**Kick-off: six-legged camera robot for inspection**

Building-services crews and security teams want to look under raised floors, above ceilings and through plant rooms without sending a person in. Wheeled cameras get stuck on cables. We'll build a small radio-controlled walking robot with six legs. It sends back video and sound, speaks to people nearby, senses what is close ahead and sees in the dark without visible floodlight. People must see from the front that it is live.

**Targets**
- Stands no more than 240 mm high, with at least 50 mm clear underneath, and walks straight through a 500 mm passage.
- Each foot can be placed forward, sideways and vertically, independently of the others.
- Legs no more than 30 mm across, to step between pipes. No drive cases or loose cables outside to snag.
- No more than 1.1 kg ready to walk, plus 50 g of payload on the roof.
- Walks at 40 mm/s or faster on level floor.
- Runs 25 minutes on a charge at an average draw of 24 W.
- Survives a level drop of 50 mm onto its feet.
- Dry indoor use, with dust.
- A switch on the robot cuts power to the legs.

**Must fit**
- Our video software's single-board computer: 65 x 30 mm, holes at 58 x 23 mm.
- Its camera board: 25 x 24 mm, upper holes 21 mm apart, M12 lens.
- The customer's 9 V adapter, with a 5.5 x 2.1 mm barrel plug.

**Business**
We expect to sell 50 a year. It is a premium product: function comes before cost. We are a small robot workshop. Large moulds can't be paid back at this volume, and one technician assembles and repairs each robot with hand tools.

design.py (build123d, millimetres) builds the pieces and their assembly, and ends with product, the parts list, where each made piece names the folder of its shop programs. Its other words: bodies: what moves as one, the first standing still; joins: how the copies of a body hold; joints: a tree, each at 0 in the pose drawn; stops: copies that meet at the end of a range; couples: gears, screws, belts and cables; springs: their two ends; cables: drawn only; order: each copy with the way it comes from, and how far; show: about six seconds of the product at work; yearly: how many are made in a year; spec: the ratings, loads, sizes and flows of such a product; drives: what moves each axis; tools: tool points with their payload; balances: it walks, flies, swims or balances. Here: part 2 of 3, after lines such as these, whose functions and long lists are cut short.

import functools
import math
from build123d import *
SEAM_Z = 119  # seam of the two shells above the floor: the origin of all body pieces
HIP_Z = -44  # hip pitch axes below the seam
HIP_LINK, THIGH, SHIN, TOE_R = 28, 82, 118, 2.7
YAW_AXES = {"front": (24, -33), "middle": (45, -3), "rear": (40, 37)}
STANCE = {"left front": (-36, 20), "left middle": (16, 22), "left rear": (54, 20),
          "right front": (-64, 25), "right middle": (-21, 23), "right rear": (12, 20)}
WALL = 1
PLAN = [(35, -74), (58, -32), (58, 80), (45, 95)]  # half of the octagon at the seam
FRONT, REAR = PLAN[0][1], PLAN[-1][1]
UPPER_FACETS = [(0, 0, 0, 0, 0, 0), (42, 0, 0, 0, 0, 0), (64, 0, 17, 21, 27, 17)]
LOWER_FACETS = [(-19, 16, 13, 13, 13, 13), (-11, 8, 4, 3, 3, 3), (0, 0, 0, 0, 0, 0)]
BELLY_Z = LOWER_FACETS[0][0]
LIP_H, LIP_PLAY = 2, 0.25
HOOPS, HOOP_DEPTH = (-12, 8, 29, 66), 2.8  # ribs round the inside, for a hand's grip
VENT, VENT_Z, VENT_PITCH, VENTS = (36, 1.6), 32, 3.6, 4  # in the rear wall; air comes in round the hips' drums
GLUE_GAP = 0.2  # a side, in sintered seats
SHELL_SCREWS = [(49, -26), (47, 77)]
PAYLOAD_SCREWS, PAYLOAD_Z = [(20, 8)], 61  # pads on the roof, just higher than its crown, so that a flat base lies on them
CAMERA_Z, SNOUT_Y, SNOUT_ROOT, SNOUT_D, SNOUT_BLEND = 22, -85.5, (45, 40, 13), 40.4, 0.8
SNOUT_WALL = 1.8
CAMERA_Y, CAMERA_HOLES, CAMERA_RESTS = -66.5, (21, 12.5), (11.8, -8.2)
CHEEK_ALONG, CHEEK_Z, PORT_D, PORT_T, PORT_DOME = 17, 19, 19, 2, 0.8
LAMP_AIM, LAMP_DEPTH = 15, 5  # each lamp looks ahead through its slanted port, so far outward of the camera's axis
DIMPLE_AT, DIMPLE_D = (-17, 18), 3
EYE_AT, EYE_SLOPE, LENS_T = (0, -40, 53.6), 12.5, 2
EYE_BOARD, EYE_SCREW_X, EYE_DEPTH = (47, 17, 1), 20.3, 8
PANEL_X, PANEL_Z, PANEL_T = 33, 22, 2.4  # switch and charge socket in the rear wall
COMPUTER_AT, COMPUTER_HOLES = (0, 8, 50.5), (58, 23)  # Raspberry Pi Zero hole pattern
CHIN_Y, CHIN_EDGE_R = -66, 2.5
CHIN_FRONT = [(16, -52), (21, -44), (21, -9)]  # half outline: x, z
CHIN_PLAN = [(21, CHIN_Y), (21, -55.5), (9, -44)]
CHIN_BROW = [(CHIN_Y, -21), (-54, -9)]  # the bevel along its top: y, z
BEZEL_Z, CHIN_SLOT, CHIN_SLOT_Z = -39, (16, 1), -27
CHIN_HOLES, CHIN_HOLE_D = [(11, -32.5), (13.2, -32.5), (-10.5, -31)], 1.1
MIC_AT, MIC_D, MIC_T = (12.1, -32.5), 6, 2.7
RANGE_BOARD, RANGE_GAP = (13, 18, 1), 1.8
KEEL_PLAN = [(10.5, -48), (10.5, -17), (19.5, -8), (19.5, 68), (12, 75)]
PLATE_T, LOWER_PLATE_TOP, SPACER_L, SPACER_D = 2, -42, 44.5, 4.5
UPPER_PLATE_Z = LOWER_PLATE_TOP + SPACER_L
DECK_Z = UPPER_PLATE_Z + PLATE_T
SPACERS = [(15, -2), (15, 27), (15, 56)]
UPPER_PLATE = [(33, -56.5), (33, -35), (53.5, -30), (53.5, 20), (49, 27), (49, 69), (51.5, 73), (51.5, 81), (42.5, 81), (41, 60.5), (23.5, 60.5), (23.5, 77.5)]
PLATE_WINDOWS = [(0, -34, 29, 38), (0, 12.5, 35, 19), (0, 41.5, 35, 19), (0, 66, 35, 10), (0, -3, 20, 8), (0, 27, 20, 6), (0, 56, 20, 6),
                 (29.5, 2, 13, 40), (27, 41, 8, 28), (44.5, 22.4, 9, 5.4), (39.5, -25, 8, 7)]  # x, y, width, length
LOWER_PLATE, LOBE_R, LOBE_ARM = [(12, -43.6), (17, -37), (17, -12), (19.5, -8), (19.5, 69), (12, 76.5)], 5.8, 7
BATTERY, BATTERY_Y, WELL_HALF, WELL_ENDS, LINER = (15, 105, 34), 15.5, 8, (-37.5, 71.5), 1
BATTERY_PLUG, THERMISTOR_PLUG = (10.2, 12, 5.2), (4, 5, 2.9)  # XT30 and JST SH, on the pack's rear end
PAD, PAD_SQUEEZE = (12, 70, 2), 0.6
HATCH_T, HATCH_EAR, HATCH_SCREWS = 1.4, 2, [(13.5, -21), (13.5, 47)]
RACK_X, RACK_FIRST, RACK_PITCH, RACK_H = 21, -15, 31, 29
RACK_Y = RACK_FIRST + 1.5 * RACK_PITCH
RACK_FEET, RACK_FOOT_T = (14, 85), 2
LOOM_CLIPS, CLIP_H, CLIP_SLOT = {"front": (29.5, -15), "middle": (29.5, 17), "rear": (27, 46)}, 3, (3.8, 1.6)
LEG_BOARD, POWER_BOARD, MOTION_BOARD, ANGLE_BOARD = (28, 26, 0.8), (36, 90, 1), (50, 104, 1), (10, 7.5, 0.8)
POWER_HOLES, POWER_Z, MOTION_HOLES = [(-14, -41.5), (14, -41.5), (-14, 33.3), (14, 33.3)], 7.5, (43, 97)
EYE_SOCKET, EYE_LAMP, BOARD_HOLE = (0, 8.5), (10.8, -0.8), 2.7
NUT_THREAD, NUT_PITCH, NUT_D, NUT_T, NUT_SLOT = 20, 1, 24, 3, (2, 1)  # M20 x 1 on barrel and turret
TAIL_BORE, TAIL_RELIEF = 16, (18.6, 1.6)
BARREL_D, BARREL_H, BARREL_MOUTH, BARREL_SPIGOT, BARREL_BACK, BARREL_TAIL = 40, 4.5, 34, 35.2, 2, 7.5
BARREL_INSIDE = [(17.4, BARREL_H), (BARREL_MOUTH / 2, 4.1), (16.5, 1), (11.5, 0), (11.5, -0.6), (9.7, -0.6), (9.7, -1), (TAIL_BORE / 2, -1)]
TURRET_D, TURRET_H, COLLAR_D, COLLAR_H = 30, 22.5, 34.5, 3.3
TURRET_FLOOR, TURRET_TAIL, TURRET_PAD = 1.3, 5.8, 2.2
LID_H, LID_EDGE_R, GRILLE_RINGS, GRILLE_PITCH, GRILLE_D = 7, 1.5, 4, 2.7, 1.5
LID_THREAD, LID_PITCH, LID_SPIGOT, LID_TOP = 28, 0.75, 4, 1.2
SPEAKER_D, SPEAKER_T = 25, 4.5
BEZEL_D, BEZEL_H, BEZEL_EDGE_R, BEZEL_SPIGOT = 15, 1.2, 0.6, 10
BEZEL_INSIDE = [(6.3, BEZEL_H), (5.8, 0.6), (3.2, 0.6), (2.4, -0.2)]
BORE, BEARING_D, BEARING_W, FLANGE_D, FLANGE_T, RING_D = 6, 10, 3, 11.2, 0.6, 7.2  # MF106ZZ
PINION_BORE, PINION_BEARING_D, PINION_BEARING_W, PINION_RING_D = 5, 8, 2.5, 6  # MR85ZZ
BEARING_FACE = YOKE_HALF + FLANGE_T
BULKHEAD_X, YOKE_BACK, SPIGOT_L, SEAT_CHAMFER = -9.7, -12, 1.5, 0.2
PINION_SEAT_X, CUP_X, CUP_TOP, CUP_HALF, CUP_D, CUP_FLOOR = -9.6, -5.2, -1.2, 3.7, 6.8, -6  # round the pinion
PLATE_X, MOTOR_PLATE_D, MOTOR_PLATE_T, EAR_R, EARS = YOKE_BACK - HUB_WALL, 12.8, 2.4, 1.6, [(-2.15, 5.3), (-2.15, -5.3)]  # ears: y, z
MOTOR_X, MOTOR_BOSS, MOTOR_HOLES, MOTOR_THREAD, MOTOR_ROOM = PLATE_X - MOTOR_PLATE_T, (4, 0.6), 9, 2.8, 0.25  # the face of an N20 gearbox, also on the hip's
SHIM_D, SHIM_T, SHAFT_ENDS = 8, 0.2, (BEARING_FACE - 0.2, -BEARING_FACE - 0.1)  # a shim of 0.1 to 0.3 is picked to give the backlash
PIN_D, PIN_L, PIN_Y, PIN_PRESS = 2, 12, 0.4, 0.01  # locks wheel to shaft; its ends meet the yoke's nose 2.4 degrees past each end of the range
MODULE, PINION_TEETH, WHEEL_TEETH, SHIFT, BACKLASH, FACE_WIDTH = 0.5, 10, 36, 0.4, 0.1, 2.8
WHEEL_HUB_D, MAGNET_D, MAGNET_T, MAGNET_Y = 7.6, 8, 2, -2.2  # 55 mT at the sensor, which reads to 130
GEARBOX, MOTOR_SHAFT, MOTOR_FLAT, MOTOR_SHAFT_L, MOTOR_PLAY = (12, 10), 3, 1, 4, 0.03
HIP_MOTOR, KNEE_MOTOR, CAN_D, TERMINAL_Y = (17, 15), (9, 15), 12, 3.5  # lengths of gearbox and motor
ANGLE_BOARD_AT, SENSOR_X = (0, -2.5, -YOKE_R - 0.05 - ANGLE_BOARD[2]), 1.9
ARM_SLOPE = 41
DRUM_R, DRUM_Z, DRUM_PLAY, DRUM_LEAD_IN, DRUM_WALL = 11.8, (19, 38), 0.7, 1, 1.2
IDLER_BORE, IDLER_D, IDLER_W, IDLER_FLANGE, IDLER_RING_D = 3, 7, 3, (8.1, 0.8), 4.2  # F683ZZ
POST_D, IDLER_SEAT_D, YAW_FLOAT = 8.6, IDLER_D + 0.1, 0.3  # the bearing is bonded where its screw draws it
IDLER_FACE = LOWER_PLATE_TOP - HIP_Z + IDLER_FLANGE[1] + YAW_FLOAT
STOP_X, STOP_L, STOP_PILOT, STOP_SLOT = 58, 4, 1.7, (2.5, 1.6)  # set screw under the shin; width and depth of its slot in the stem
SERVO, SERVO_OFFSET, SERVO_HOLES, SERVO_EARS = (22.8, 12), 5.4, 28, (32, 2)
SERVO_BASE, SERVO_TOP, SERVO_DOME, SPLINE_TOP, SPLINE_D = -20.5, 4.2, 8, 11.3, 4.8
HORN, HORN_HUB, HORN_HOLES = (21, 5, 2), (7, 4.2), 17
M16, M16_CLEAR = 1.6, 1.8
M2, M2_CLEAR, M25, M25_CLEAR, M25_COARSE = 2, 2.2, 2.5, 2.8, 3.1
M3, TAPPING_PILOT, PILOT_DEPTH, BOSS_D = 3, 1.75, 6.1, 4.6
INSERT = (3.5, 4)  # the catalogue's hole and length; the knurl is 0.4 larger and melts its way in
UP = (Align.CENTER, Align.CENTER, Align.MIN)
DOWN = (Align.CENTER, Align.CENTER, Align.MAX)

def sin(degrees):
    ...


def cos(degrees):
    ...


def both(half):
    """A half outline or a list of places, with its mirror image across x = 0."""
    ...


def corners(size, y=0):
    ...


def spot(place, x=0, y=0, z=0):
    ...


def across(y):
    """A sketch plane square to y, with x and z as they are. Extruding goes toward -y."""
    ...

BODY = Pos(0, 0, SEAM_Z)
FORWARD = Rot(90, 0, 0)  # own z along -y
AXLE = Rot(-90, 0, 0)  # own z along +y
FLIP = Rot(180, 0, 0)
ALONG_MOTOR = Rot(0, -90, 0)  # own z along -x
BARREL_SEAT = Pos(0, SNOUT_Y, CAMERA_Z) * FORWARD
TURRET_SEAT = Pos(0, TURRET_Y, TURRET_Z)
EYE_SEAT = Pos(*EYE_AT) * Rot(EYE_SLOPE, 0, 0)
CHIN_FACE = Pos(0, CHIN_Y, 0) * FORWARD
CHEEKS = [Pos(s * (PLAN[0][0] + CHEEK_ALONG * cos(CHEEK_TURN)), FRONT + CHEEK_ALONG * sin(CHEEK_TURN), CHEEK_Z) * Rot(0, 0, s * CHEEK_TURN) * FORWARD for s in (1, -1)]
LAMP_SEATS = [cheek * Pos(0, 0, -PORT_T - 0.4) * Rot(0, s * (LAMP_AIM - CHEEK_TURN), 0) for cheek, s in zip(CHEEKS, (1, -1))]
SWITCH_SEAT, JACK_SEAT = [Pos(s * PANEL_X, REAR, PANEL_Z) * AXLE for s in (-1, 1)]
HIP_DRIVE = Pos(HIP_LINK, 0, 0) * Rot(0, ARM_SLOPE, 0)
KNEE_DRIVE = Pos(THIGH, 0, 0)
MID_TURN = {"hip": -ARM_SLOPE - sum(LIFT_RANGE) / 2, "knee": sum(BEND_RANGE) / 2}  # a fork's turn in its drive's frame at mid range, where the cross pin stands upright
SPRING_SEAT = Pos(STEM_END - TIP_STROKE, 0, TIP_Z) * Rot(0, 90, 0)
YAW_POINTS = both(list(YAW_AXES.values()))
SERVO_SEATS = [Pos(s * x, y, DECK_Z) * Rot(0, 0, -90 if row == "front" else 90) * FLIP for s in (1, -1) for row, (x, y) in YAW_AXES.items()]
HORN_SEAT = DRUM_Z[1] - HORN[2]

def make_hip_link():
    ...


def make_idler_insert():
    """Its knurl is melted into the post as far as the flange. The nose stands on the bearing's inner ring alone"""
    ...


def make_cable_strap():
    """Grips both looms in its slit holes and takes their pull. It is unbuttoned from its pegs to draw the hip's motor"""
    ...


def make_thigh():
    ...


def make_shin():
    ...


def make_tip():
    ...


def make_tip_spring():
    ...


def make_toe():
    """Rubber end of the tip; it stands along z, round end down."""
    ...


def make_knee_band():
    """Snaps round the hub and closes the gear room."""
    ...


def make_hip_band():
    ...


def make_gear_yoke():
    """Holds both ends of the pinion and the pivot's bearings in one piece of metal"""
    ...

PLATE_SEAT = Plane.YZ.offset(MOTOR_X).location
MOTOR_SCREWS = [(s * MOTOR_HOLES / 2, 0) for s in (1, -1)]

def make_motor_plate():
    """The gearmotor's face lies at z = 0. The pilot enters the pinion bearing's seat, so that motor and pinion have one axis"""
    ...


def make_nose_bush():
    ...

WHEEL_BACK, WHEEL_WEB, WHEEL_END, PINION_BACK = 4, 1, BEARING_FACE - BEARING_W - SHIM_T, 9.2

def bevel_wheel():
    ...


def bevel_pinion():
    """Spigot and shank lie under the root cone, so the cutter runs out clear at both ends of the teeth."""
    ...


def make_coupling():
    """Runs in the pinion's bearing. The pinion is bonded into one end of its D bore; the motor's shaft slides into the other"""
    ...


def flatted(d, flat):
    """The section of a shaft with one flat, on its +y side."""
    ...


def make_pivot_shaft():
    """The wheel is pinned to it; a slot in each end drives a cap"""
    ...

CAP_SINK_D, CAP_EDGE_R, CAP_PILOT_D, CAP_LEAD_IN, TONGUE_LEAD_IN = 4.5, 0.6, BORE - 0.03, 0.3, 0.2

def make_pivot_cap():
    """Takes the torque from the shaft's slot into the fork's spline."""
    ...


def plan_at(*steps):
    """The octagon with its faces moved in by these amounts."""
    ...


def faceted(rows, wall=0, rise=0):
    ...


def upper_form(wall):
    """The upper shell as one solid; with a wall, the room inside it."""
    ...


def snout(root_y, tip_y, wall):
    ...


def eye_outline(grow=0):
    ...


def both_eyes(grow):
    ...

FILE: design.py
def make_upper_shell():
    snout_back = SNOUT_Y + BARREL_BACK + 0.2 + SNOUT_WALL
    camera_screws = [Pos(s * CAMERA_HOLES[0] / 2, CAMERA_Y, CAMERA_Z + CAMERA_HOLES[1]) * FORWARD for s in (1, -1)]
    computer_screws = [Pos(x, y, COMPUTER_AT[2]) for x, y in corners(COMPUTER_HOLES, COMPUTER_AT[1])]
    eye_screws = [EYE_SEAT * Pos(s * EYE_SCREW_X, 0, -EYE_DEPTH) for s in (1, -1)]
    with BuildPart() as inside:  # ribs, bosses and pads
        with Locations(*[(0, y, DECK_Z + 1) for y in HOOPS]):
            Box(2 * PLAN[1][0], WALL, UPPER_FACETS[-1][0], align=UP)
        add(upper_form(WALL + HOOP_DEPTH), mode=Mode.SUBTRACT)
        with Locations(*computer_screws, *eye_screws):
            Cylinder(BOSS_D / 2, 14, align=UP)
        with Locations(*[(x, y, DECK_Z) for x, y in both(SHELL_SCREWS)]):
            Cylinder(3.5, INSERT[1] + 2, align=UP)
        for x, y in both(SHELL_SCREWS):
            with Locations(Pos(x, y, DECK_Z) * Rot(0, 0, 0 if x > 0 else 180)):
                Box(14, 2, INSERT[1] + 2, align=(Align.MIN, Align.CENTER, Align.MIN))
        with Locations(TURRET_SEAT * Pos(0, 0, -TURRET_PAD)):
            Cylinder(COLLAR_D / 2 + 1.7, 6, align=UP)
        with BuildSketch(Plane(EYE_SEAT * Pos(0, 0, -LENS_T - 1))):
            add(both_eyes(1.4))
        extrude(amount=5)
        with BuildSketch(Plane(EYE_SEAT * Pos(0, 0, -EYE_DEPTH + 0.3))):  # light baffle, open at the socket
            Rectangle(2 * EYE_SCREW_X, EYE_BOARD[1])
            Rectangle(2 * EYE_SCREW_X - 2, EYE_BOARD[1] - 2, mode=Mode.SUBTRACT)
            Rectangle(8, EYE_BOARD[1], align=(Align.CENTER, Align.MIN), mode=Mode.SUBTRACT)
        extrude(amount=EYE_DEPTH + 2)
        with Locations(*CHEEKS):
            Cylinder(PORT_D / 2 + 1.5, PORT_T + 1.5, align=DOWN)
        with Locations(*[seat * Pos(0, 0, -LAMP_DEPTH) for seat in LAMP_SEATS]):
            Cylinder(3.5, LAMP_DEPTH + 3, align=UP)
        with Locations(SWITCH_SEAT, JACK_SEAT):
            Cylinder(8, PANEL_T, align=DOWN)
        add(upper_form(WALL / 2), mode=Mode.INTERSECT)
    with BuildPart() as nose:  # the snout, blended into the front face
        add(snout(FRONT + 0.5, SNOUT_Y, 0))
        with BuildSketch(across(FRONT)):
            with Locations((0, CAMERA_Z)):
                RectangleRounded(SNOUT_ROOT[0] + 2, SNOUT_ROOT[1] + 2, SNOUT_ROOT[2] + 1)
        extrude(amount=-WALL / 2)
        fillet(nose.faces().filter_by(Plane.XZ).sort_by(Axis.Y)[1].inner_wires()[0].edges(), SNOUT_BLEND)
    with BuildPart() as shell:
        add(upper_form(0))
        add(nose.part)
        add(upper_form(WALL), mode=Mode.SUBTRACT)
        add(snout(FRONT + WALL + 0.3, snout_back, 1.5), mode=Mode.SUBTRACT)
        add(inside.part)
        with Locations(*[(x, y, PAYLOAD_Z) for x, y in both(PAYLOAD_SCREWS)]):  # the payload's pads, down through the roof
            Cylinder(3.5, INSERT[1] + 2.5, align=DOWN)
        with Locations(*camera_screws):
            Cylinder(BOSS_D / 2, CAMERA_Y - snout_back + 0.5, align=UP)
        with Locations(*[Pos(x, CAMERA_Y, CAMERA_Z + z) * FORWARD for x, z in both([CAMERA_RESTS])]):
            Cylinder(1.8, CAMERA_Y - snout_back + 0.5, align=UP)
        with Locations(*camera_screws, *computer_screws, *eye_screws):
            Cylinder(TAPPING_PILOT / 2, PILOT_DEPTH, align=UP, mode=Mode.SUBTRACT)
        with Locations(*[(x, y, DECK_Z) for x, y in both(SHELL_SCREWS)]):
            Cylinder(INSERT[0] / 2, INSERT[1] + 1, align=UP, mode=Mode.SUBTRACT)
        with Locations(*[(x, y, PAYLOAD_Z) for x, y in both(PAYLOAD_SCREWS)]):
            Cylinder(INSERT[0] / 2, INSERT[1] + 1, align=DOWN, mode=Mode.SUBTRACT)
        with Locations(BARREL_SEAT):
            Cylinder(BARREL_SPIGOT / 2 + 0.15, BARREL_BACK + 0.2, align=DOWN, mode=Mode.SUBTRACT)
        with Locations(TURRET_SEAT):
            Cylinder(COLLAR_D / 2 + 0.4, 6, align=UP, mode=Mode.SUBTRACT)
        with Locations(BARREL_SEAT, TURRET_SEAT):
            Cylinder(NUT_THREAD / 2 + 0.15, 6, align=DOWN, mode=Mode.SUBTRACT)
        with BuildSketch(Plane(EYE_SEAT * Pos(0, 0, -LENS_T))):
            add(both_eyes(GLUE_GAP))
        extrude(amount=5, mode=Mode.SUBTRACT)
        with BuildSketch(Plane(EYE_SEAT)):
            add(both_eyes(-0.45))
        extrude(amount=-LENS_T - 2, mode=Mode.SUBTRACT)
        with Locations(*CHEEKS):
            Cylinder(PORT_D / 2 + GLUE_GAP, PORT_T + 0.4, align=DOWN, mode=Mode.SUBTRACT)
        with Locations(*LAMP_SEATS):  # flared for the beam
            Cylinder(1.65, LAMP_DEPTH, align=DOWN, mode=Mode.SUBTRACT)
            with Locations((0, 0, -2.4)):
                Cone(1.65, 2.9, 5.4, align=UP, mode=Mode.SUBTRACT)
        with Locations(*[Pos(s * PLAN[1][0], *DIMPLE_AT) * Rot(0, 90, 0) for s in (1, -1)]):
            Cylinder(DIMPLE_D / 2, 0.7, mode=Mode.SUBTRACT)
        for seat, d in ((SWITCH_SEAT, 7.3), (JACK_SEAT, 8.3)):
            with Locations(seat):
                Cylinder(d / 2, PANEL_T, align=DOWN, mode=Mode.SUBTRACT)
        with BuildSketch(across(REAR)):
            with Locations((0, VENT_Z)):
                with GridLocations(0, VENT_PITCH, 1, VENTS):
                    SlotOverall(*VENT)
        extrude(amount=2 * WALL, mode=Mode.SUBTRACT)
    return shell.part


def chin_form(wall):
    with BuildPart() as chin:
        with BuildSketch(across(CHIN_PLAN[-1][1])):
            Polygon(*both(CHIN_FRONT), align=None)
            if wall:
                offset(amount=-wall, kind=Kind.INTERSECTION)
        extrude(amount=CHIN_PLAN[-1][1] - CHIN_Y)
        with BuildSketch():
            Polygon(*both(CHIN_PLAN), align=None)
            if wall:
                offset(amount=-wall, kind=Kind.INTERSECTION)
        extrude(amount=CHIN_FRONT[0][1], mode=Mode.INTERSECT)
        with BuildSketch(Plane.YZ):
            Polygon(*[(y, z - 1.4 * wall) for y, z in CHIN_BROW], (CHIN_Y, 0), align=None)
        extrude(amount=CHIN_PLAN[0][0], both=True, mode=Mode.SUBTRACT)
        fillet(chin.edges().filter_by(lambda edge: edge.center().Y < CHIN_PLAN[1][1] - 3), CHIN_EDGE_R - wall)
    return chin.part


BATTERY_Z = LOWER_PLATE_TOP - PLATE_T + PAD[2] - PAD_SQUEEZE
WELL_TOP = BATTERY_Z + BATTERY[2] + PAD[2] - PAD_SQUEEZE
SHELL_BOSS_FLOOR = 2.5


def make_lower_shell():
    """Belly, chin, and the keel that holds the battery."""
    drum_top, well_l = HIP_Z + DRUM_Z[1] + DRUM_PLAY, WELL_ENDS[1] - WELL_ENDS[0]
    with BuildPart() as room:
        add(faceted(LOWER_FACETS, WALL, WALL / 2))
        split(bisect_by=Plane.XY.offset(BELLY_Z + WALL))
    with BuildPart() as inside:  # collars round the drums and the screws' towers
        with Locations(*[(x, y, BELLY_Z) for x, y in YAW_POINTS]):
            Cylinder(DRUM_R + DRUM_PLAY + 1.3, 2.8, align=UP)
        with Locations(*[(x, y, BELLY_Z) for x, y in both(SHELL_SCREWS)]):
            Cylinder(3.9, -BELLY_Z, align=UP)
        add(faceted(LOWER_FACETS, WALL / 2, WALL / 4), mode=Mode.INTERSECT)
    with BuildPart() as shell:
        add(faceted(LOWER_FACETS))
        add(chin_form(0))
        with BuildSketch(Plane.XY.offset(LOWER_PLATE_TOP)):
            Polygon(*both(KEEL_PLAN), align=None)
        extrude(amount=BELLY_Z - LOWER_PLATE_TOP)
        add(room.part, mode=Mode.SUBTRACT)
        add(chin_form(WALL), mode=Mode.SUBTRACT)
        with BuildSketch(Plane.XY.offset(LOWER_PLATE_TOP)):
            Polygon(*both([(KEEL_PLAN[0][0], WELL_ENDS[0] - WALL), *KEEL_PLAN[1:]]), align=None)
            offset(amount=-WALL, kind=Kind.INTERSECTION)
        extrude(amount=BELLY_Z + 2 * WALL - LOWER_PLATE_TOP, mode=Mode.SUBTRACT)
        with Locations((0, CHIN_PLAN[-1][1], LOWER_PLATE_TOP)):  # hollow ahead of the battery's front wall
            Box(2 * (KEEL_PLAN[0][0] - WALL), WELL_ENDS[0] - WALL - CHIN_PLAN[-1][1], BELLY_Z + 2 * WALL - LOWER_PLATE_TOP,
                align=(Align.CENTER, Align.MIN, Align.MIN), mode=Mode.SUBTRACT)
        add(inside.part)
        with Locations(*[(x, y, 0) for x, y in both(SHELL_SCREWS)]):
            with Locations((0, 0, -1)):
                Cylinder(3.9, UPPER_PLATE_Z + 1, align=UP)
        with BuildSketch(Plane.XY.offset(-1.2)):  # lip that locates the upper shell
            Polygon(*plan_at(1.3, 1, 0.8, 0.8, 0.8), align=None)
            Polygon(*plan_at(*[WALL + LIP_PLAY + 1] * 5), align=None, mode=Mode.SUBTRACT)
        extrude(amount=1.2)
        with BuildSketch():
            Polygon(*plan_at(*[WALL + LIP_PLAY] * 5), align=None)
            Polygon(*plan_at(*[WALL + LIP_PLAY + 1] * 5), align=None, mode=Mode.SUBTRACT)
        extrude(amount=LIP_H)
        with BuildSketch(Plane.XY.offset(WELL_TOP)):  # roof of the battery's well, on three pairs of posts
            with Locations((0, BATTERY_Y)):
                Rectangle(2 * WELL_HALF, PAD[1] + 2)
        extrude(amount=1.4)
        with Locations(*[(s * (WELL_HALF + 1), BATTERY_Y + k * (PAD[1] / 2 - 1), LOWER_PLATE_TOP) for s in (1, -1) for k in (-1, 0, 1)]):
            Box(2, 4, WELL_TOP + 1.4 - LOWER_PLATE_TOP, align=UP)
        for y, s in [(BATTERY_Y + k * (PAD[1] / 2 - 1), s) for k in (0, 1) for s in (1, -1)]:  # ribs from the posts to the keel
            with BuildSketch(across(y)):
                Polygon(*[(s * x, z) for x, z in ((WELL_HALF + 1, LOWER_PLATE_TOP), (KEEL_PLAN[2][0] - 0.5, LOWER_PLATE_TOP), (KEEL_PLAN[2][0] - 0.5, BELLY_Z + WALL),
                                                  (WELL_HALF + 1, WELL_TOP))][::s], align=None)
            extrude(amount=WALL / 2, both=True)
        for x, y in YAW_POINTS:  # buttresses on the lower plate's arms
            if y > KEEL_PLAN[2][1]:
                root, end = KEEL_PLAN[2][0] - 0.5, abs(x) - DRUM_R - 1.5
                with Locations((math.copysign(root + end, x) / 2, y, LOWER_PLATE_TOP)):
                    Box(end - root, 1.4, BELLY_Z - LOWER_PLATE_TOP, align=UP)
        with Locations((0, sum(WELL_ENDS) / 2, WELL_TOP)):
            Box(2 * WELL_HALF, well_l, WELL_TOP - LOWER_PLATE_TOP, align=DOWN, mode=Mode.SUBTRACT)
        with Locations(*[(x, y, drum_top) for x, y in YAW_POINTS]):
            Cylinder(DRUM_R + DRUM_PLAY, drum_top - BELLY_Z + 0.5, align=DOWN, mode=Mode.SUBTRACT)
        with Locations(*[(x, y, BELLY_Z) for x, y in YAW_POINTS]):
            Cone(DRUM_R + DRUM_PLAY + DRUM_LEAD_IN, DRUM_R + DRUM_PLAY - 0.1, DRUM_LEAD_IN + 0.1, align=UP, mode=Mode.SUBTRACT)
        with Locations(*[(x, y, UPPER_PLATE_Z) for x, y in both(SHELL_SCREWS)]):
            Cylinder(M25_COARSE / 2, SHELL_BOSS_FLOOR, align=DOWN, mode=Mode.SUBTRACT)
            with Locations((0, 0, -SHELL_BOSS_FLOOR)):
                Cylinder(2.8, 30, align=DOWN, mode=Mode.SUBTRACT)
        with BuildSketch(across(CHIN_Y + WALL)):  # guides for the range sensor
            with Locations((0, BEZEL_Z - 1)):
                Rectangle(RANGE_BOARD[0] + 2.6, RANGE_BOARD[1] / 2 + 0.2, align=(Align.CENTER, Align.MAX))
            with Locations((0, BEZEL_Z + 1)):
                Rectangle(RANGE_BOARD[0] - 2, RANGE_BOARD[1] + 2, mode=Mode.SUBTRACT)
        extrude(amount=-(RANGE_GAP + RANGE_BOARD[2] + 1.2))
        with Locations((0, CHIN_Y + WALL + RANGE_GAP, BEZEL_Z - RANGE_BOARD[1] / 2)):
            Box(RANGE_BOARD[0] + 2 * GLUE_GAP, RANGE_BOARD[2] + 0.3, RANGE_BOARD[1] + 1, align=(Align.CENTER, Align.MIN, Align.MIN), mode=Mode.SUBTRACT)
        with BuildSketch(across(CHIN_Y + WALL)):  # seat of the microphone
            with Locations(MIC_AT):
                Circle(MIC_D / 2 + 1.1)
                Circle(MIC_D / 2 + 0.15, mode=Mode.SUBTRACT)
        extrude(amount=-MIC_T)
        with BuildSketch(across(CHIN_Y)):
            with Locations((0, BEZEL_Z)):
                Circle(BEZEL_SPIGOT / 2 + 0.15)
            with Locations((0, CHIN_SLOT_Z)):
                SlotOverall(*CHIN_SLOT)
            with Locations(*CHIN_HOLES):
                Circle(CHIN_HOLE_D / 2)
        extrude(amount=-WALL, mode=Mode.SUBTRACT)
    return shell.part


def make_battery_hatch():
    """Closes the keel from below; z = 0 lies on the lower plate"""
    middle, length = sum(WELL_ENDS) / 2, WELL_ENDS[1] - WELL_ENDS[0]
    with BuildPart() as hatch:
        with BuildSketch():
            with Locations((0, middle)):
                RectangleRounded(2 * WELL_HALF + 5, length + 5, 1)
        extrude(amount=-HATCH_T)
        with BuildSketch():  # ears
            for x, y in HATCH_SCREWS:
                with Locations((0, y)):
                    SlotCenterToCenter(2 * x, 6.5)
        extrude(amount=-HATCH_EAR)
        with BuildSketch():  # rim that keeps the battery off the plate's edge
            with Locations((0, middle)):
                RectangleRounded(2 * (WELL_HALF + LINER), length + 2 * LINER, 1)
                Rectangle(2 * WELL_HALF, length, mode=Mode.SUBTRACT)
        extrude(amount=PLATE_T - 0.1)
        with Locations((0, BATTERY_Y + BATTERY[1] / 2 + 0.5)):  # stop behind the battery
            Box(PAD[0], 1.4, 8, align=(Align.CENTER, Align.MIN, Align.MIN))
        with Locations(*[(x, BATTERY_Y, -HATCH_T) for x in (-WELL_HALF + 2, WELL_HALF - 2)]):  # skids
            Box(1.4, BATTERY[1] - 4, 1.8, align=DOWN)
        with Locations(*both(HATCH_SCREWS)):
            Hole(M2_CLEAR / 2 + 0.1)
    return hatch.part


def make_battery_pad():
    with BuildPart() as pad:
        with BuildSketch():
            RectangleRounded(PAD[0], PAD[1], 2)
        extrude(amount=PAD[2])
    return pad.part


SERVO_SCREWS = [seat * Pos(SERVO_OFFSET + s * SERVO_HOLES / 2, 0, -SERVO_EARS[1]) * FLIP for seat in SERVO_SEATS for s in (-1, 1)]
UPPER_PLATE_TAPPED = [(p.position.X, p.position.Y) for p in SERVO_SCREWS] + corners(RACK_FEET, RACK_Y)


def upper_plate_blank():
    with BuildSketch() as blank:
        Polygon(*both(UPPER_PLATE), align=None)
        fillet(blank.vertices(), 2)
        for x, y, width, length in PLATE_WINDOWS:
            with Locations(*{(x, y), (-x, y)}):
                RectangleRounded(width, length, 2.5, mode=Mode.SUBTRACT)
        with Locations(*[(p.X, p.Y) for p in (spot(seat, SERVO_OFFSET) for seat in SERVO_SEATS)]):
            RectangleRounded(SERVO[1] + 0.4, SERVO[0] + 0.4, 0.5, mode=Mode.SUBTRACT)
        with Locations(*both(SPACERS), *both(SHELL_SCREWS)):
            Circle(M25_CLEAR / 2, mode=Mode.SUBTRACT)
    return blank.sketch


def make_upper_plate():
    with BuildPart() as plate:
        extrude(upper_plate_blank(), amount=PLATE_T, dir=(0, 0, 1))
        with Locations(*UPPER_PLATE_TAPPED):
            Hole(M2 / 2)
    return plate.part


def lower_plate_blank():
    with BuildSketch() as blank:
        Polygon(*both(LOWER_PLATE), align=None)
        for x, y in YAW_POINTS:
            SlotCenterPoint(((x + math.copysign(SPACERS[0][0], x)) / 2, y), (x, y), LOBE_ARM)
        with Locations(*YAW_POINTS):
            Circle(LOBE_R)
        with Locations((0, sum(WELL_ENDS) / 2)):
            RectangleRounded(2 * (WELL_HALF + LINER + 0.3), WELL_ENDS[1] - WELL_ENDS[0] + 2 * (LINER + 0.3), 1, mode=Mode.SUBTRACT)
        with Locations(*both(SPACERS)):
            Circle(M25_CLEAR / 2, mode=Mode.SUBTRACT)
    return blank.sketch


def make_lower_plate():
    """A closed frame round the battery ties the six idler bearings, which the legs pull outward"""
    with BuildPart() as plate:
        extrude(lower_plate_blank(), amount=PLATE_T, dir=(0, 0, 1))
        with Locations(*YAW_POINTS):
            Hole(IDLER_SEAT_D / 2)
        with Locations(*both(HATCH_SCREWS)):
            Hole(M2 / 2)
    return plate.part


SPACER_THREAD, SPACER_CORE, SPACER_DRILL = 5.5, 2.05, 14


def make_spacer():
    with BuildPart() as spacer:
        Cylinder(SPACER_D / 2, SPACER_L, align=UP)
        chamfer(spacer.edges().filter_by(GeomType.CIRCLE), 0.2)
        with Locations(Pos(0, 0, SPACER_L), FLIP):
            Hole(M25 / 2, SPACER_THREAD)
            Hole(SPACER_CORE / 2, SPACER_DRILL)
            with Locations((0, 0, -SPACER_DRILL)):
                Cone(0, SPACER_CORE / 2, 0.3 * SPACER_CORE, align=DOWN, mode=Mode.SUBTRACT)
    return spacer.part


LEG_BOARD_Y = [(k - 1) * RACK_PITCH for k in range(3)]
LEG_BOARD_FOOT = RACK_H - 0.3 - LEG_BOARD[1]


def make_board_rack():
    """Six leg boards stand in its slots round the power board; the motion board on top keeps them in"""
    middle = RACK_X + LEG_BOARD[2] / 2
    with BuildPart() as rack:
        with Locations((middle, 0), (-middle, 0)):
            Box(3.4, MOTION_HOLES[1], LEG_BOARD_FOOT + 0.7, align=UP)
            with GridLocations(0, RACK_PITCH, 1, 4):
                Box(3.4, RACK_PITCH - LEG_BOARD[0] + 1.8, RACK_H, align=UP)
        with Locations(*corners(MOTION_HOLES)):
            Cylinder(BOSS_D / 2, RACK_H, align=UP)
        with Locations((0, RACK_FEET[1] / 2), (0, -RACK_FEET[1] / 2)):
            Box(2 * middle, 6, RACK_FOOT_T, align=UP)
        with Locations(*POWER_HOLES):
            Cylinder(BOSS_D / 2, POWER_Z, align=UP)
        with Locations(*[(math.copysign(middle + abs(x), x) / 2, y) for x, y in POWER_HOLES[2:]]):  # webs to the rear pair
            Box(middle - POWER_HOLES[-1][0], 2.4, LEG_BOARD_FOOT, align=UP)
        with GridLocations(POWER_BOARD[0], RACK_PITCH, 2, 2):  # rests under the power board's sockets
            Box(5, 1.6, POWER_Z, align=UP)
        with BuildSketch():  # clips that grip each leg's two looms over the upper plate's windows
            for x, y in LOOM_CLIPS.values():
                with Locations((middle, y - RACK_Y)):
                    Rectangle(x + 3.2 - middle, 4, align=(Align.MIN, Align.CENTER))
                with Locations((x, y - RACK_Y)):
                    SlotOverall(*CLIP_SLOT, mode=Mode.SUBTRACT)
                    Rectangle(4, 1, align=(Align.MIN, Align.CENTER), mode=Mode.SUBTRACT)
            mirror(about=Plane.YZ)
        extrude(amount=CLIP_H, dir=(0, 0, 1))
        with Locations(*[(s * middle, y, LEG_BOARD_FOOT) for s in (1, -1) for y in LEG_BOARD_Y]):
            Box(LEG_BOARD[2] + 0.3, LEG_BOARD[0] + 0.3, RACK_H, align=UP, mode=Mode.SUBTRACT)
        with Locations(*[(x, y, RACK_H) for x, y in corners(MOTION_HOLES)], *[(x, y, POWER_Z) for x, y in POWER_HOLES]):
            Cylinder(TAPPING_PILOT / 2, PILOT_DEPTH, align=DOWN, mode=Mode.SUBTRACT)
        with Locations(*corners(RACK_FEET)):
            Hole(M2_CLEAR / 2 + 0.1)
    return rack.part


def bare_board(size, holes=(), corner=1):
    with BuildPart() as board:
        with BuildSketch():
            RectangleRounded(size[0], size[1], corner)
            if holes:
                with Locations(*holes):
                    Circle(BOARD_HOLE / 2, mode=Mode.SUBTRACT)
        extrude(amount=size[2])
    return board.part


def make_angle_board():
    return bare_board(ANGLE_BOARD, corner=0.5)


def make_leg_board():
    return bare_board(LEG_BOARD, corner=0.5)


def make_power_board():
    return bare_board(POWER_BOARD, POWER_HOLES)


def make_motion_board():
    return bare_board(MOTION_BOARD, corners(MOTION_HOLES))


def make_eye_board():
    return bare_board(EYE_BOARD, both([(EYE_SCREW_X, 0)]))

def threaded_tail(top, end):
    """Profile of the M20 x 1 tail under barrel and turret, from its bore round to its shoulder"""
    relief_r, relief_end, r = TAIL_RELIEF[0] / 2, top - TAIL_RELIEF[1], NUT_THREAD / 2
    return [(TAIL_BORE / 2, end), (r - 0.6, end), (r, end + 0.6), (r, relief_end), (relief_r, relief_end), (relief_r, top)]


BARREL_EDGE_R = 1.2
BARREL_CONE = [(NUT_D / 2 + 1, -BARREL_BACK), (BARREL_SPIGOT / 2, -0.8), (BARREL_SPIGOT / 2, 0)]


def make_camera_barrel():
    with BuildPart() as barrel:
        with BuildSketch(Plane.XZ) as profile:
            Polygon(*threaded_tail(-BARREL_BACK, -BARREL_TAIL), *BARREL_CONE, (BARREL_D / 2, 0), (BARREL_D / 2, BARREL_H), *BARREL_INSIDE, align=None)
            fillet(profile.vertices().group_by(Axis.X)[-1].sort_by(Axis.Y)[-1], BARREL_EDGE_R)
        revolve(axis=Axis.Z)
    return barrel.part


COLLAR_EDGE_R, TURRET_BORE, TURRET_THREAD_L = 1, LID_THREAD - LID_PITCH, LID_SPIGOT + 1.5


def make_turret():
    thread_end = TURRET_H - TURRET_THREAD_L
    with BuildPart() as turret:
        with BuildSketch(Plane.XZ) as profile:
            Polygon(*threaded_tail(0, -TURRET_TAIL), (COLLAR_D / 2, 0), (COLLAR_D / 2, COLLAR_H), (TURRET_D / 2, COLLAR_H),
                    (TURRET_D / 2, TURRET_H - 0.25), (TURRET_D / 2 - 0.25, TURRET_H), (LID_THREAD / 2, TURRET_H), (LID_THREAD / 2, thread_end),
                    (TURRET_BORE / 2, thread_end), (TURRET_BORE / 2, TURRET_FLOOR), (TAIL_BORE / 2, TURRET_FLOOR), align=None)
            fillet(profile.vertices().group_by(Axis.X)[-1].sort_by(Axis.Y)[-1], COLLAR_EDGE_R)
        revolve(axis=Axis.Z)
    return turret.part


GRILLE = [(0, 0)] + [(ring * GRILLE_PITCH * cos(60 * k / ring), ring * GRILLE_PITCH * sin(60 * k / ring)) for ring in range(1, GRILLE_RINGS + 1) for k in range(6 * ring)]
LID_RELIEF, LID_BORE, SPEAKER_SEAT = (LID_THREAD - 1.1, 1.2), SPEAKER_D + 0.1, LID_H - LID_TOP - 0.8


def make_turret_cap():
    r, relief_r, bore_r = LID_THREAD / 2, LID_RELIEF[0] / 2, LID_BORE / 2
    with BuildPart() as cap:
        with BuildSketch(Plane.XZ) as profile:
            Polygon((bore_r, -LID_SPIGOT), (r - 0.5, -LID_SPIGOT), (r, 0.5 - LID_SPIGOT), (r, -LID_RELIEF[1]), (relief_r, -LID_RELIEF[1]), (relief_r, 0),
                    (TURRET_D / 2 - 0.25, 0), (TURRET_D / 2, 0.25), (TURRET_D / 2, LID_H), (0, LID_H), (0, LID_H - LID_TOP),
                    (bore_r - 0.8, LID_H - LID_TOP), (bore_r - 0.8, SPEAKER_SEAT), (bore_r, SPEAKER_SEAT), align=None)
            fillet(profile.vertices().group_by(Axis.X)[-1].sort_by(Axis.Y)[-1], LID_EDGE_R)
        revolve(axis=Axis.Z)
        with Locations(*[(x, y, LID_H) for x, y in GRILLE]):
            Hole(GRILLE_D / 2, LID_TOP + 0.1)
    return cap.part


def make_ring_nut():
    with BuildPart() as nut:
        Cylinder(NUT_D / 2, NUT_T, align=UP)
        Hole(NUT_THREAD / 2)
        with Locations((0, 0, NUT_T)):
            Box(NUT_D + 2, *NUT_SLOT, align=DOWN, mode=Mode.SUBTRACT)
    return nut.part


def make_chin_bezel():
    with BuildPart() as bezel:
        with BuildSketch(Plane.XZ) as profile:
            Polygon((BEZEL_INSIDE[-1][0], -WALL), (BEZEL_SPIGOT / 2, -WALL), (BEZEL_SPIGOT / 2, 0), (BEZEL_D / 2, 0), (BEZEL_D / 2, BEZEL_H), *BEZEL_INSIDE, align=None)
            fillet(profile.vertices().group_by(Axis.X)[-1].sort_by(Axis.Y)[-1], BEZEL_EDGE_R)
        revolve(axis=Axis.Z)
    return bezel.part


PORT_DOME_R = PORT_D / 2 - 2
PORT_SPHERE = (PORT_DOME_R**2 + PORT_DOME**2) / (2 * PORT_DOME)


def make_cheek_port():
    """A dark lens that lets the infrared lamp through."""
    with BuildPart() as port:
        with BuildSketch(Plane.XZ):
            with BuildLine():
                Polyline((0, PORT_T + PORT_DOME), (0, 0), (PORT_D / 2, 0), (PORT_D / 2, PORT_T - 0.4), (PORT_D / 2 - 0.4, PORT_T), (PORT_DOME_R, PORT_T))
                RadiusArc((PORT_DOME_R, PORT_T), (0, PORT_T + PORT_DOME), -PORT_SPHERE)
            make_face()
        revolve(axis=Axis.Z)
    return port.part


def make_eye_lens():
    with BuildPart() as lens:
        extrude(eye_outline(), amount=LENS_T, dir=(0, 0, 1))
    return lens.part


def inner_ring(bore, ring_d, width):
    """Of a ball bearing: its outer face, with the flange if it has one, lies at z = 0 and the bearing below it."""
    with BuildPart() as ring:
        Cylinder(ring_d / 2, width, align=DOWN)
        Hole(bore / 2)
    return ring.part


def outer_ring(ring_d, d, width, flange=None):
    shield, race = ring_d / 2 + 0.04, d / 2 - 0.55
    rim = [(flange[0] / 2, 0), (flange[0] / 2, -flange[1]), (d / 2, -flange[1])] if flange else [(d / 2, 0)]
    with BuildPart() as ring:
        with BuildSketch(Plane.XZ):  # with its two shields
            Polygon((shield, -0.2), (race, -0.2), (race, 0), *rim, (d / 2, -width), (race, -width), (race, 0.2 - width), (shield, 0.2 - width), align=None)
        revolve(axis=Axis.Z)
    return ring.part


def shim_ring():
    with BuildPart() as shim:
        Cylinder(SHIM_D / 2, SHIM_T, align=UP)
        Hole(BORE / 2 + 0.05)
    return shim.part


def gearmotor(lengths, planetary):
    """Its front face lies at z = 0 and the shaft points up."""
    box_l, can_l = lengths
    with BuildPart() as motor:
        with BuildSketch():
            if planetary:
                Circle(CAN_D / 2)
            else:
                RectangleRounded(GEARBOX[1], GEARBOX[0], 0.6)
        extrude(amount=-box_l)
        with BuildSketch(Plane.XY.offset(-box_l)):
            Circle(CAN_D / 2 - 0.05)
            if not planetary:
                Rectangle(GEARBOX[1], CAN_D, mode=Mode.INTERSECT)
        extrude(amount=-can_l)
        chamfer(motor.edges().group_by(Axis.Z)[0], 0.5)
        Cylinder(MOTOR_BOSS[0] / 2, MOTOR_BOSS[1], align=UP)
        with Locations(*[(y, x) for x, y in MOTOR_SCREWS]):
            Cylinder(M16 / 2, MOTOR_THREAD, align=DOWN, mode=Mode.SUBTRACT)
        with Locations((0, TERMINAL_Y, -box_l - can_l), (0, -TERMINAL_Y, -box_l - can_l)):  # terminals
            Box(1.5, 0.4, 1.5, align=DOWN)
        with Locations((0, 0, -4)):
            Cylinder(MOTOR_SHAFT / 2 + 0.02, 5, align=UP, mode=Mode.SUBTRACT)
    return motor.part


def gearmotor_shaft():
    with BuildPart() as shaft:
        with Locations((0, 0, -4)):
            Cylinder(MOTOR_SHAFT / 2, 4.7, align=UP)
        extrude(flatted(MOTOR_SHAFT, MOTOR_FLAT), amount=MOTOR_SHAFT_L, dir=(0, 0, 1))
        chamfer(shaft.edges().group_by(Axis.Z)[-1], 0.3)
    return shaft.part


def ring_magnet():
    with BuildPart() as magnet:
        Cylinder(MAGNET_D / 2, MAGNET_T, align=DOWN)
        Hole(BORE / 2 + 0.025)
    return magnet.part


def spline_outline(grow=0):
    with BuildSketch() as spline:  # micro servo spline, 20 teeth on 4.8
        Polygon(*[((r := SPLINE_D / 2 + grow - 0.25 * (k % 2)) * cos(9 * k), r * sin(9 * k)) for k in range(40)], align=None)
    return spline.sketch


def servo_case():
    """The ears' face toward the output lies at z = 0."""
    with BuildPart() as case:
        with BuildSketch(Plane.XY.offset(SERVO_BASE)):
            with Locations((SERVO_OFFSET, 0)):
                RectangleRounded(*SERVO, 1)
        extrude(amount=SERVO_TOP - SERVO_BASE)
        with BuildSketch():
            with Locations((SERVO_OFFSET, 0)):
                RectangleRounded(SERVO_EARS[0], SERVO[1], 1)
                with GridLocations(SERVO_HOLES, 0, 2, 1):
                    Circle(M2_CLEAR / 2 + 0.1, mode=Mode.SUBTRACT)
        extrude(amount=-SERVO_EARS[1])
        with BuildSketch():
            Circle(SERVO[1] / 2 - 0.3)
            with Locations((6, 0)):
                Circle(2.8)
        extrude(amount=SERVO_DOME)
        with Locations((0, 0, SERVO_DOME)):
            Cylinder(SPLINE_D / 2 + 0.03, 6, align=DOWN, mode=Mode.SUBTRACT)
    return case.part


def servo_output():
    with BuildPart() as output:
        with Locations((0, 0, SERVO_DOME)):
            Cylinder(SPLINE_D / 2, 6, align=DOWN)
        with BuildSketch(Plane.XY.offset(SERVO_DOME)):
            add(spline_outline())
        extrude(amount=SPLINE_TOP - SERVO_DOME)
        with Locations((0, 0, SPLINE_TOP)):
            Hole(M2 / 2, 4.5)
    return output.part


HORN_FLOOR = DECK_Z - SPLINE_TOP - (HIP_Z + HORN_SEAT)


def servo_horn():
    with BuildPart() as horn:
        with BuildSketch():
            SlotOverall(HORN[0], HORN[1], rotation=90)
        extrude(amount=HORN[2])
        Cylinder(HORN_HUB[0] / 2, HORN_HUB[1], align=UP)
        with BuildSketch(Plane.XY.offset(HORN_FLOOR)):
            add(spline_outline(0.01))
        extrude(amount=HORN_HUB[1], mode=Mode.SUBTRACT)
        Hole(M2_CLEAR / 2)
        with GridLocations(0, HORN_HOLES, 1, 2):
            Hole(M2 / 2)
    return horn.part


def pan_screw(d, length, head_d, head_h, point=0.0):
    with BuildPart() as screw:
        with BuildSketch(Plane.XZ):
            Polygon((0, head_h), (0.3 * head_d, head_h), (head_d / 2, 0.45 * head_h), (head_d / 2, 0), (d / 2, 0),
                    (d / 2, (point or 0.12 * d) - length), (0.2 if point else 0.38 * d, -length), (0, -length), align=None)
        revolve(axis=Axis.Z)
        with Locations(Pos(0, 0, head_h), Pos(0, 0, head_h) * Rot(0, 0, 90)):
            Box(0.5 * head_d, 0.5, 0.55 * head_h, align=DOWN, mode=Mode.SUBTRACT)
    return screw.part


def countersunk_screw(d, length, key, head_d):
    with BuildPart() as screw:
        with BuildSketch(Plane.XZ):
            Polygon((0, 0), (head_d / 2, 0), (d / 2, (d - head_d) / 2), (d / 2, 0.12 * d - length), (0.38 * d, -length), (0, -length), align=None)
        revolve(axis=Axis.Z)
        with BuildSketch():
            RegularPolygon(key / 2, 6, major_radius=False)
        extrude(amount=-0.9, mode=Mode.SUBTRACT)
    return screw.part


def socket_screw(d, length, key, head_d=0.0):
    """With no head, a set screw whose socket end lies at z = 0."""
    with BuildPart() as screw:
        Cylinder(d / 2, length, align=DOWN)
        chamfer(screw.edges().sort_by(Axis.Z)[0], 0.12 * d)
        if head_d:
            Cylinder(head_d / 2, d, align=UP)
        with BuildSketch(screw.faces().sort_by(Axis.Z)[-1]):
            RegularPolygon(key / 2, 6, major_radius=False)
        extrude(amount=-0.8, mode=Mode.SUBTRACT)
    return screw.part


def cross_pin():
    with BuildPart() as pin:
        Cylinder(PIN_D / 2, PIN_L, align=UP)
        chamfer(pin.edges().filter_by(GeomType.CIRCLE), 0.2)
    return pin.part


def insert(size, thread_d):
    with BuildPart() as bush:
        Cylinder(size[0] / 2, size[1], align=DOWN)
        Hole(thread_d / 2)
    return bush.part


def battery():
    with BuildPart() as pack:
        Box(*BATTERY, align=UP)
        fillet(pack.edges().filter_by(Axis.Y), 1.5)
        with Locations((0, BATTERY[1] / 2 - 2, BATTERY[2])):
            Box(*BATTERY_PLUG, align=(Align.CENTER, Align.MAX, Align.MIN))
            with Locations((0, 0, BATTERY_PLUG[2])):
                Box(*THERMISTOR_PLUG, align=(Align.CENTER, Align.MAX, Align.MIN))
    return pack.part


LENS_REACH = CAMERA_Y - SNOUT_Y + 0.6


def camera_module():
    """25 x 24 board with an M12 lens holder; the board's front lies at z = 0."""
    with BuildPart() as camera:
        with BuildSketch():
            with Locations((0, 2.5)):
                RectangleRounded(25, 24, 1.5)
            with Locations(*both([(CAMERA_HOLES[0] / 2, CAMERA_HOLES[1])])):
                Circle(1.2, mode=Mode.SUBTRACT)
        extrude(amount=-1)
        Box(14, 14, 4, align=UP)
        with BuildSketch():  # the holder's lugs
            SlotCenterToCenter(CAMERA_HOLES[0], 4)
        extrude(amount=3)
        with BuildSketch(Plane.XZ):
            Polygon((0, 0), (7, 0), (7, 9), (6, 9), (6, 12), (7.6, 12), (7.6, LENS_REACH - 0.4), (7.2, LENS_REACH), (6.4, LENS_REACH), (6, LENS_REACH - 0.6),
                    (5.2, LENS_REACH - 0.6), (4.6, LENS_REACH - 1.4), (0, LENS_REACH - 1.4), align=None)
        revolve(axis=Axis.Z)
        with Locations((0, 0, LENS_REACH - 9.3)):  # front element
            Sphere(9, arc_size1=61, align=None)
        with Locations((0, -6.5, -1)):  # ribbon socket
            Box(16, 5, 2.5, align=DOWN)
    return camera.part


def computer():
    """Raspberry Pi Zero 2 W; its bare side lies at z = 0."""
    with BuildPart() as board:
        with BuildSketch():
            RectangleRounded(65, 30, 3)
            with Locations(*corners(COMPUTER_HOLES)):
                Circle(1.375, mode=Mode.SUBTRACT)
        extrude(amount=1.4)
        for x, y, size in ((-5, 0, (15, 15, 1.3)), (12, 0, (12, 12, 1.6)), (-24, 1, (12, 11, 1.4)), (30, 0, (4, 16, 1.2)),
                           (-20, -11, (11, 7.5, 3.2)), (9, -12, (7.5, 5.5, 2.6)), (21, -12, (7.5, 5.5, 2.6))):
            with Locations((x, y, 1.4)):
                Box(*size, align=UP)
    return board.part


def range_sensor():
    with BuildPart() as sensor:
        Box(*RANGE_BOARD, align=DOWN)
        Box(4.9, 2.5, 1.55, align=UP)
    return sensor.part


def microphone():
    with BuildPart() as capsule:
        Cylinder(MIC_D / 2, MIC_T, align=DOWN)
    return capsule.part


def speaker():
    with BuildPart() as unit:
        with BuildSketch(Plane.XZ):
            Polygon((0, -0.8), (SPEAKER_D / 2 - 1.5, -0.4), (SPEAKER_D / 2 - 1.5, 0), (SPEAKER_D / 2, 0), (SPEAKER_D / 2, -2), (7, -2.8), (7, -SPEAKER_T), (0, -SPEAKER_T), align=None)
        revolve(axis=Axis.Z)
    return unit.part


def lamp():
    with BuildPart() as led:
        Cylinder(1.5, 5.15, align=UP)
        fillet(led.edges().sort_by(Axis.Z)[-1], 1.45)
        Cylinder(1.9, 1, align=UP)
        Box(3, 0.5, 4, align=DOWN)
    return led.part


def push_switch():
    with BuildPart() as switch:
        with Locations((0, 0, -PANEL_T)):
            Cylinder(4.75, 11.6, align=DOWN)
            Cylinder(3.5, PANEL_T + 3, align=UP)
        Cylinder(2, 6, align=UP)
        with Locations((0, 0, -14)):
            Box(6, 0.6, 5, align=DOWN)
    return switch.part


def charge_socket():
    with BuildPart() as jack:  # for a 5.5 x 2.1 barrel plug
        Cylinder(5, 2, align=UP)
        Cylinder(4, 8, align=DOWN)
        Cylinder(3.25, 13, align=DOWN)
        with BuildSketch(Plane.XY.offset(2)):
            Circle(2.85)
            Circle(1, mode=Mode.SUBTRACT)
        extrude(amount=-10, mode=Mode.SUBTRACT)
    return jack.part


def panel_nut(d, flats, height):
    with BuildPart() as nut:
        with BuildSketch():
            RegularPolygon(flats / 2, 6, major_radius=False)
            Circle(d / 2, mode=Mode.SUBTRACT)
        extrude(amount=height)
    return nut.part


# ================================================================ where everything stands
class Leg:
    """One leg in its stance. Legs 1 to 3 are on the left, from the front, and 4 to 6 on the right."""

    def __init__(self, number, name):
        side, self.row = name.split()
        self.number, self.name, self.side = number, name, 1 if side == "left" else -1
        self.yaw, self.lift = STANCE[name]
        self.bend = self.lift + math.degrees(math.asin((SEAM_Z + HIP_Z + THIGH * sin(self.lift) - TOE_R) / SHIN))
        x, y = YAW_AXES[self.row]
        self.root = BODY * Pos(self.side * x, y, HIP_Z)
        self.hip = self.root * Rot(0, 0, self.yaw if self.side > 0 else 180 - self.yaw)
        self.thigh = self.hip * Pos(HIP_LINK, 0, 0) * Rot(0, -self.lift, 0)
        self.shin = self.thigh * KNEE_DRIVE * Rot(0, self.bend, 0)
        self.tip = self.shin * Pos(SHIN, 0, 0)
        self.spring = self.shin * SPRING_SEAT
        self.servo = BODY * SERVO_SEATS[number - 1]
        self.horn = self.hip * Pos(0, 0, HORN_SEAT)
        self.idler = self.hip * Pos(0, 0, IDLER_FACE)
        self.board = RACK * Pos(self.side * RACK_X, LEG_BOARD_Y[(number - 1) % 3], LEG_BOARD_FOOT + LEG_BOARD[1] / 2) * Rot(0, 0, 90 * self.side) * FORWARD

    def reach(self, dy, dz, tuck=0, turn=0):
        """The joints' values that put the foot so far behind and above its place, drawn in if it is a middle one, and swung round the body."""
        place = self.tip.position + spot(self.hip, -tuck if self.row == "middle" else 0) - self.hip.position
        foot = spot(Rot(0, 0, -turn), *place) - self.root.position + Vector(0, dy, dz)
        out = math.hypot(foot.X, foot.Y) - HIP_LINK
        bend = math.degrees(math.acos((out**2 + foot.Z**2 - THIGH**2 - SHIN**2) / (2 * THIGH * SHIN)))
        lift = math.degrees(math.atan2(foot.Z, out) + math.atan2(SHIN * sin(bend), THIGH + SHIN * cos(bend)))
        yaw = math.degrees(math.atan2(foot.Y, self.side * foot.X))
        return {f"{self.name} yaw": round(yaw - self.yaw, 1), f"{self.name} hip": round(lift - self.lift, 1), f"{self.name} knee": round(self.bend - bend, 1)}


class Drive:
    """One pitch joint: 1 to 6 are the hips, 7 to 12 the knees."""

    def __init__(self, leg, kind):
        hip = kind == "hip"
        self.leg, self.kind, self.name, self.number = leg, kind, f"{leg.name} {kind}", leg.number + (0 if hip else 6)
        self.frame = leg.hip * HIP_DRIVE if hip else leg.thigh * KNEE_DRIVE
        self.fork = leg.thigh if hip else leg.shin
        self.on, self.moves = [f"{leg.name} {link}" for link in (("hip link", "thigh") if hip else ("thigh", "shin"))]
        self.housing, self.forked = [f"{piece}-{leg.number}" for piece in (("Hip link", "Thigh") if hip else ("Thigh", "Shin"))]
        self.motor, self.output, self.band = [f"{kind.title()} {piece}-{leg.number}" for piece in ("gearmotor", "gearmotor shaft", "band")]
        self.motor_end = MOTOR_X - sum(HIP_MOTOR if hip else KNEE_MOTOR)
        self.axle = self.fork * Rot(0, -MID_TURN[kind], 0) * AXLE
        turned = WHEEL_TEETH / PINION_TEETH * ((-leg.lift - ARM_SLOPE if hip else leg.bend) - MID_TURN[kind])
        self.case = self.frame * Pos(MOTOR_X, 0, 0) * Rot(0, 90, 0)
        self.rotor = self.case * Rot(0, 0, turned)
        self.pinion = self.frame * ALONG_MOTOR * Rot(0, 0, -turned)
        self.coupling = self.pinion * Pos(0, 0, PINION_BACK)
        self.caps = [self.axle * Pos(0, 0, BEARING_FACE), self.axle * Pos(0, 0, SHAFT_ENDS[1]) * Rot(0, 180, 0)]
        self.bearings = [self.frame * turn * Pos(0, 0, BEARING_FACE) for turn in (AXLE, FORWARD)]
        self.pinion_bearing = self.frame * Pos(PINION_SEAT_X - PINION_BEARING_W, 0, 0) * ALONG_MOTOR
        self.plate = self.frame * PLATE_SEAT
        self.yoke_screws = [self.frame * Pos(BULKHEAD_X, y, z) * Rot(0, 90, 0) for y, z in EARS]
        self.bush = self.frame * Pos(CUP_FLOOR, 0, 0) * Rot(0, 90, 0)
        self.pin = self.axle * Pos(0, 0, PIN_Y) * FORWARD * Pos(0, 0, -PIN_L / 2)
        self.sensor = self.frame * Pos(*ANGLE_BOARD_AT)

    def one(self, piece):
        return f"{piece}-{self.number}"

    def some(self, piece, count):
        return [f"{piece}-{count * (self.number - 1) + k + 1}" for k in range(count)]


RACK = BODY * Pos(0, RACK_Y, DECK_Z)
POWER_PLACE, MOTION_PLACE = RACK * Pos(0, 0, POWER_Z), RACK * Pos(0, 0, RACK_H)
EYE_PLACE = BODY * EYE_SEAT * Pos(0, 0, -EYE_DEPTH - EYE_BOARD[2])
CAMERA_PLACE = BODY * Pos(0, CAMERA_Y, CAMERA_Z) * FORWARD
COMPUTER_PLACE = BODY * Pos(*COMPUTER_AT) * Rot(0, 180, 0)
LID_PLACE = BODY * TURRET_SEAT * Pos(0, 0, TURRET_H)
RANGE_PLACE = BODY * CHIN_FACE * Pos(0, BEZEL_Z, -WALL - RANGE_GAP)
MIC_PLACE = BODY * CHIN_FACE * Pos(*MIC_AT, -WALL)
LAMP_PLACES = [BODY * seat * Pos(0, 0, -LAMP_DEPTH - 1) for seat in LAMP_SEATS]
HATCH_PLACE = BODY * Pos(0, 0, LOWER_PLATE_TOP - PLATE_T)
LEGS = [Leg(k + 1, name) for k, name in enumerate(STANCE)]
DRIVES = [Drive(leg, kind) for kind in ("hip", "knee") for leg in LEGS]
HIPS, KNEES = DRIVES[:6], DRIVES[6:]
BEARING_PLACES = [place for drive in DRIVES for place in drive.bearings]
BOARD_SCREWS = [*[POWER_PLACE * Pos(x, y, POWER_BOARD[2]) for x, y in POWER_HOLES],
                *[MOTION_PLACE * Pos(x, y, MOTION_BOARD[2]) for x, y in corners(MOTION_HOLES)],
                *[COMPUTER_PLACE * Pos(x, y, 1.4) for x, y in corners(COMPUTER_HOLES)],
                *[CAMERA_PLACE * Pos(s * CAMERA_HOLES[0] / 2, CAMERA_HOLES[1], -1) * FLIP for s in (1, -1)],
                *[EYE_PLACE * Pos(s * EYE_SCREW_X, 0, 0) * FLIP for s in (1, -1)]]

if __name__ == "__main__":
    hip_link, thigh, shin, tip, toe = make_hip_link(), make_thigh(), make_shin(), make_tip(), make_toe()
    hip_band, knee_band, yoke, nose_bush, strap = make_hip_band(), make_knee_band(), make_gear_yoke(), make_nose_bush(), make_cable_strap()
    motor_plate, coupling, idler_insert, spring, shim = make_motor_plate(), make_coupling(), make_idler_insert(), make_tip_spring(), shim_ring()
    pivot_shaft, pivot_cap, angle_board, leg_board = make_pivot_shaft(), make_pivot_cap(), make_angle_board(), make_leg_board()
    spacer, pad, ring_nut, port, eye = make_spacer(), make_battery_pad(), make_ring_nut(), make_cheek_port(), make_eye_lens()
    wheel, pinion, magnet, pin, led = bevel_wheel(), bevel_pinion(), ring_magnet(), cross_pin(), lamp()
    inner, outer = inner_ring(BORE, RING_D, BEARING_W), outer_ring(RING_D, BEARING_D, BEARING_W, (FLANGE_D, FLANGE_T))
    idler_inner, idler_outer = inner_ring(IDLER_BORE, IDLER_RING_D, IDLER_W), outer_ring(IDLER_RING_D, IDLER_D, IDLER_W, IDLER_FLANGE)
    pinion_inner, pinion_outer = inner_ring(PINION_BORE, PINION_RING_D, PINION_BEARING_W), outer_ring(PINION_RING_D, PINION_BEARING_D, PINION_BEARING_W)
    hip_motor, knee_motor, hip_shaft, knee_shaft = gearmotor(HIP_MOTOR, True), gearmotor(KNEE_MOTOR, False), gearmotor_shaft(), gearmotor_shaft()
    case, output, horn, bush = servo_case(), servo_output(), servo_horn(), insert(INSERT, M25)
    cap_screw, idler_screw = countersunk_screw(M2, 8, 1.3, CAP_SINK_D), pan_screw(M3, 8, 5.6, 2.4)
    m2_screw, m25_screw, shell_screw = pan_screw(M2, 4, 4, 1.6), pan_screw(M25, 6, 5, 2.1), pan_screw(M25, 8, 5, 2.1)
    tapping_screw, motor_screw = pan_screw(2.2, 6.5, 4.2, 1.8, 1.7), pan_screw(M16, 3, 3.2, 1.3)
    yoke_screw, stop_screw = socket_screw(M16, 6, 1.5, 3), socket_screw(M2, STOP_L, 0.9)
    assembly = Compound(children=[
        BODY * Pos(0, 0, UPPER_PLATE_Z) * make_upper_plate(),  # Upper plate-1
        HATCH_PLACE * make_lower_plate(),  # Lower plate-1
        *[BODY * Pos(x, y, LOWER_PLATE_TOP) * spacer for x, y in both(SPACERS)],  # Spacer
        BODY * make_upper_shell(),  # Upper shell-1
        BODY * make_lower_shell(),  # Lower shell-1
        HATCH_PLACE * make_battery_hatch(),  # Battery hatch-1
        HATCH_PLACE * Pos(0, BATTERY_Y, 0) * pad,  # Battery pad-1
        BODY * Pos(0, BATTERY_Y, WELL_TOP - PAD[2]) * pad,  # Battery pad-2
        BODY * Pos(0, BATTERY_Y, BATTERY_Z) * battery(),  # Battery-1
        RACK * make_board_rack(),  # Board rack-1
        POWER_PLACE * make_power_board(),  # Power board-1
        MOTION_PLACE * make_motion_board(),  # Motion board-1
        *[leg.board * leg_board for leg in LEGS],  # Leg board
        EYE_PLACE * make_eye_board(),  # Eye board-1
        BODY * EYE_SEAT * Pos(0, 0, -LENS_T) * eye,  # Eye lens-1
        BODY * EYE_SEAT * Rot(0, 180, 0) * eye,  # Eye lens-2
        COMPUTER_PLACE * computer(),  # Video computer-1
        CAMERA_PLACE * camera_module(),  # Camera-1
        BODY * BARREL_SEAT * make_camera_barrel(),  # Camera barrel-1
        BODY * BARREL_SEAT * Pos(0, 0, -BARREL_BACK - 0.2 - SNOUT_WALL) * FLIP * ring_nut,  # Ring nut-1
        BODY * TURRET_SEAT * Pos(0, 0, -TURRET_PAD) * FLIP * ring_nut,  # Ring nut-2
        BODY * TURRET_SEAT * make_turret(),  # Turret-1
        LID_PLACE * make_turret_cap(),  # Turret cap-1
        LID_PLACE * Pos(0, 0, SPEAKER_SEAT) * speaker(),  # Speaker-1
        *[BODY * cheek * Pos(0, 0, -PORT_T - 0.4) * port for cheek in CHEEKS],  # Cheek port
        *[place * led for place in LAMP_PLACES],  # Infrared lamp
        BODY * CHIN_FACE * Pos(0, BEZEL_Z, 0) * make_chin_bezel(),  # Chin bezel-1
        RANGE_PLACE * range_sensor(),  # Range sensor-1
        MIC_PLACE * microphone(),  # Microphone-1
        BODY * SWITCH_SEAT * push_switch(),  # Power switch-1
        BODY * JACK_SEAT * charge_socket(),  # Charge socket-1
        BODY * JACK_SEAT * Pos(0, 0, -PANEL_T - 4) * panel_nut(8, 13, 4),  # Socket nut-1
        BODY * SWITCH_SEAT * panel_nut(7, 10, 1.8),  # Switch nut-1
        *[leg.servo * case for leg in LEGS],  # Yaw servo
        *[leg.hip * Pos(0, 0, DECK_Z - HIP_Z) * FLIP * output for leg in LEGS],  # Yaw servo output
        *[leg.horn * horn for leg in LEGS],  # Servo horn
        *[leg.idler * idler_outer for leg in LEGS],  # Idler bearing outer ring
        *[leg.idler * idler_inner for leg in LEGS],  # Idler bearing inner ring
        *[leg.idler * idler_insert for leg in LEGS],  # Idler insert
        *[leg.idler * Pos(0, 0, -IDLER_W) * FLIP * idler_screw for leg in LEGS],  # Idler screw, thread lock
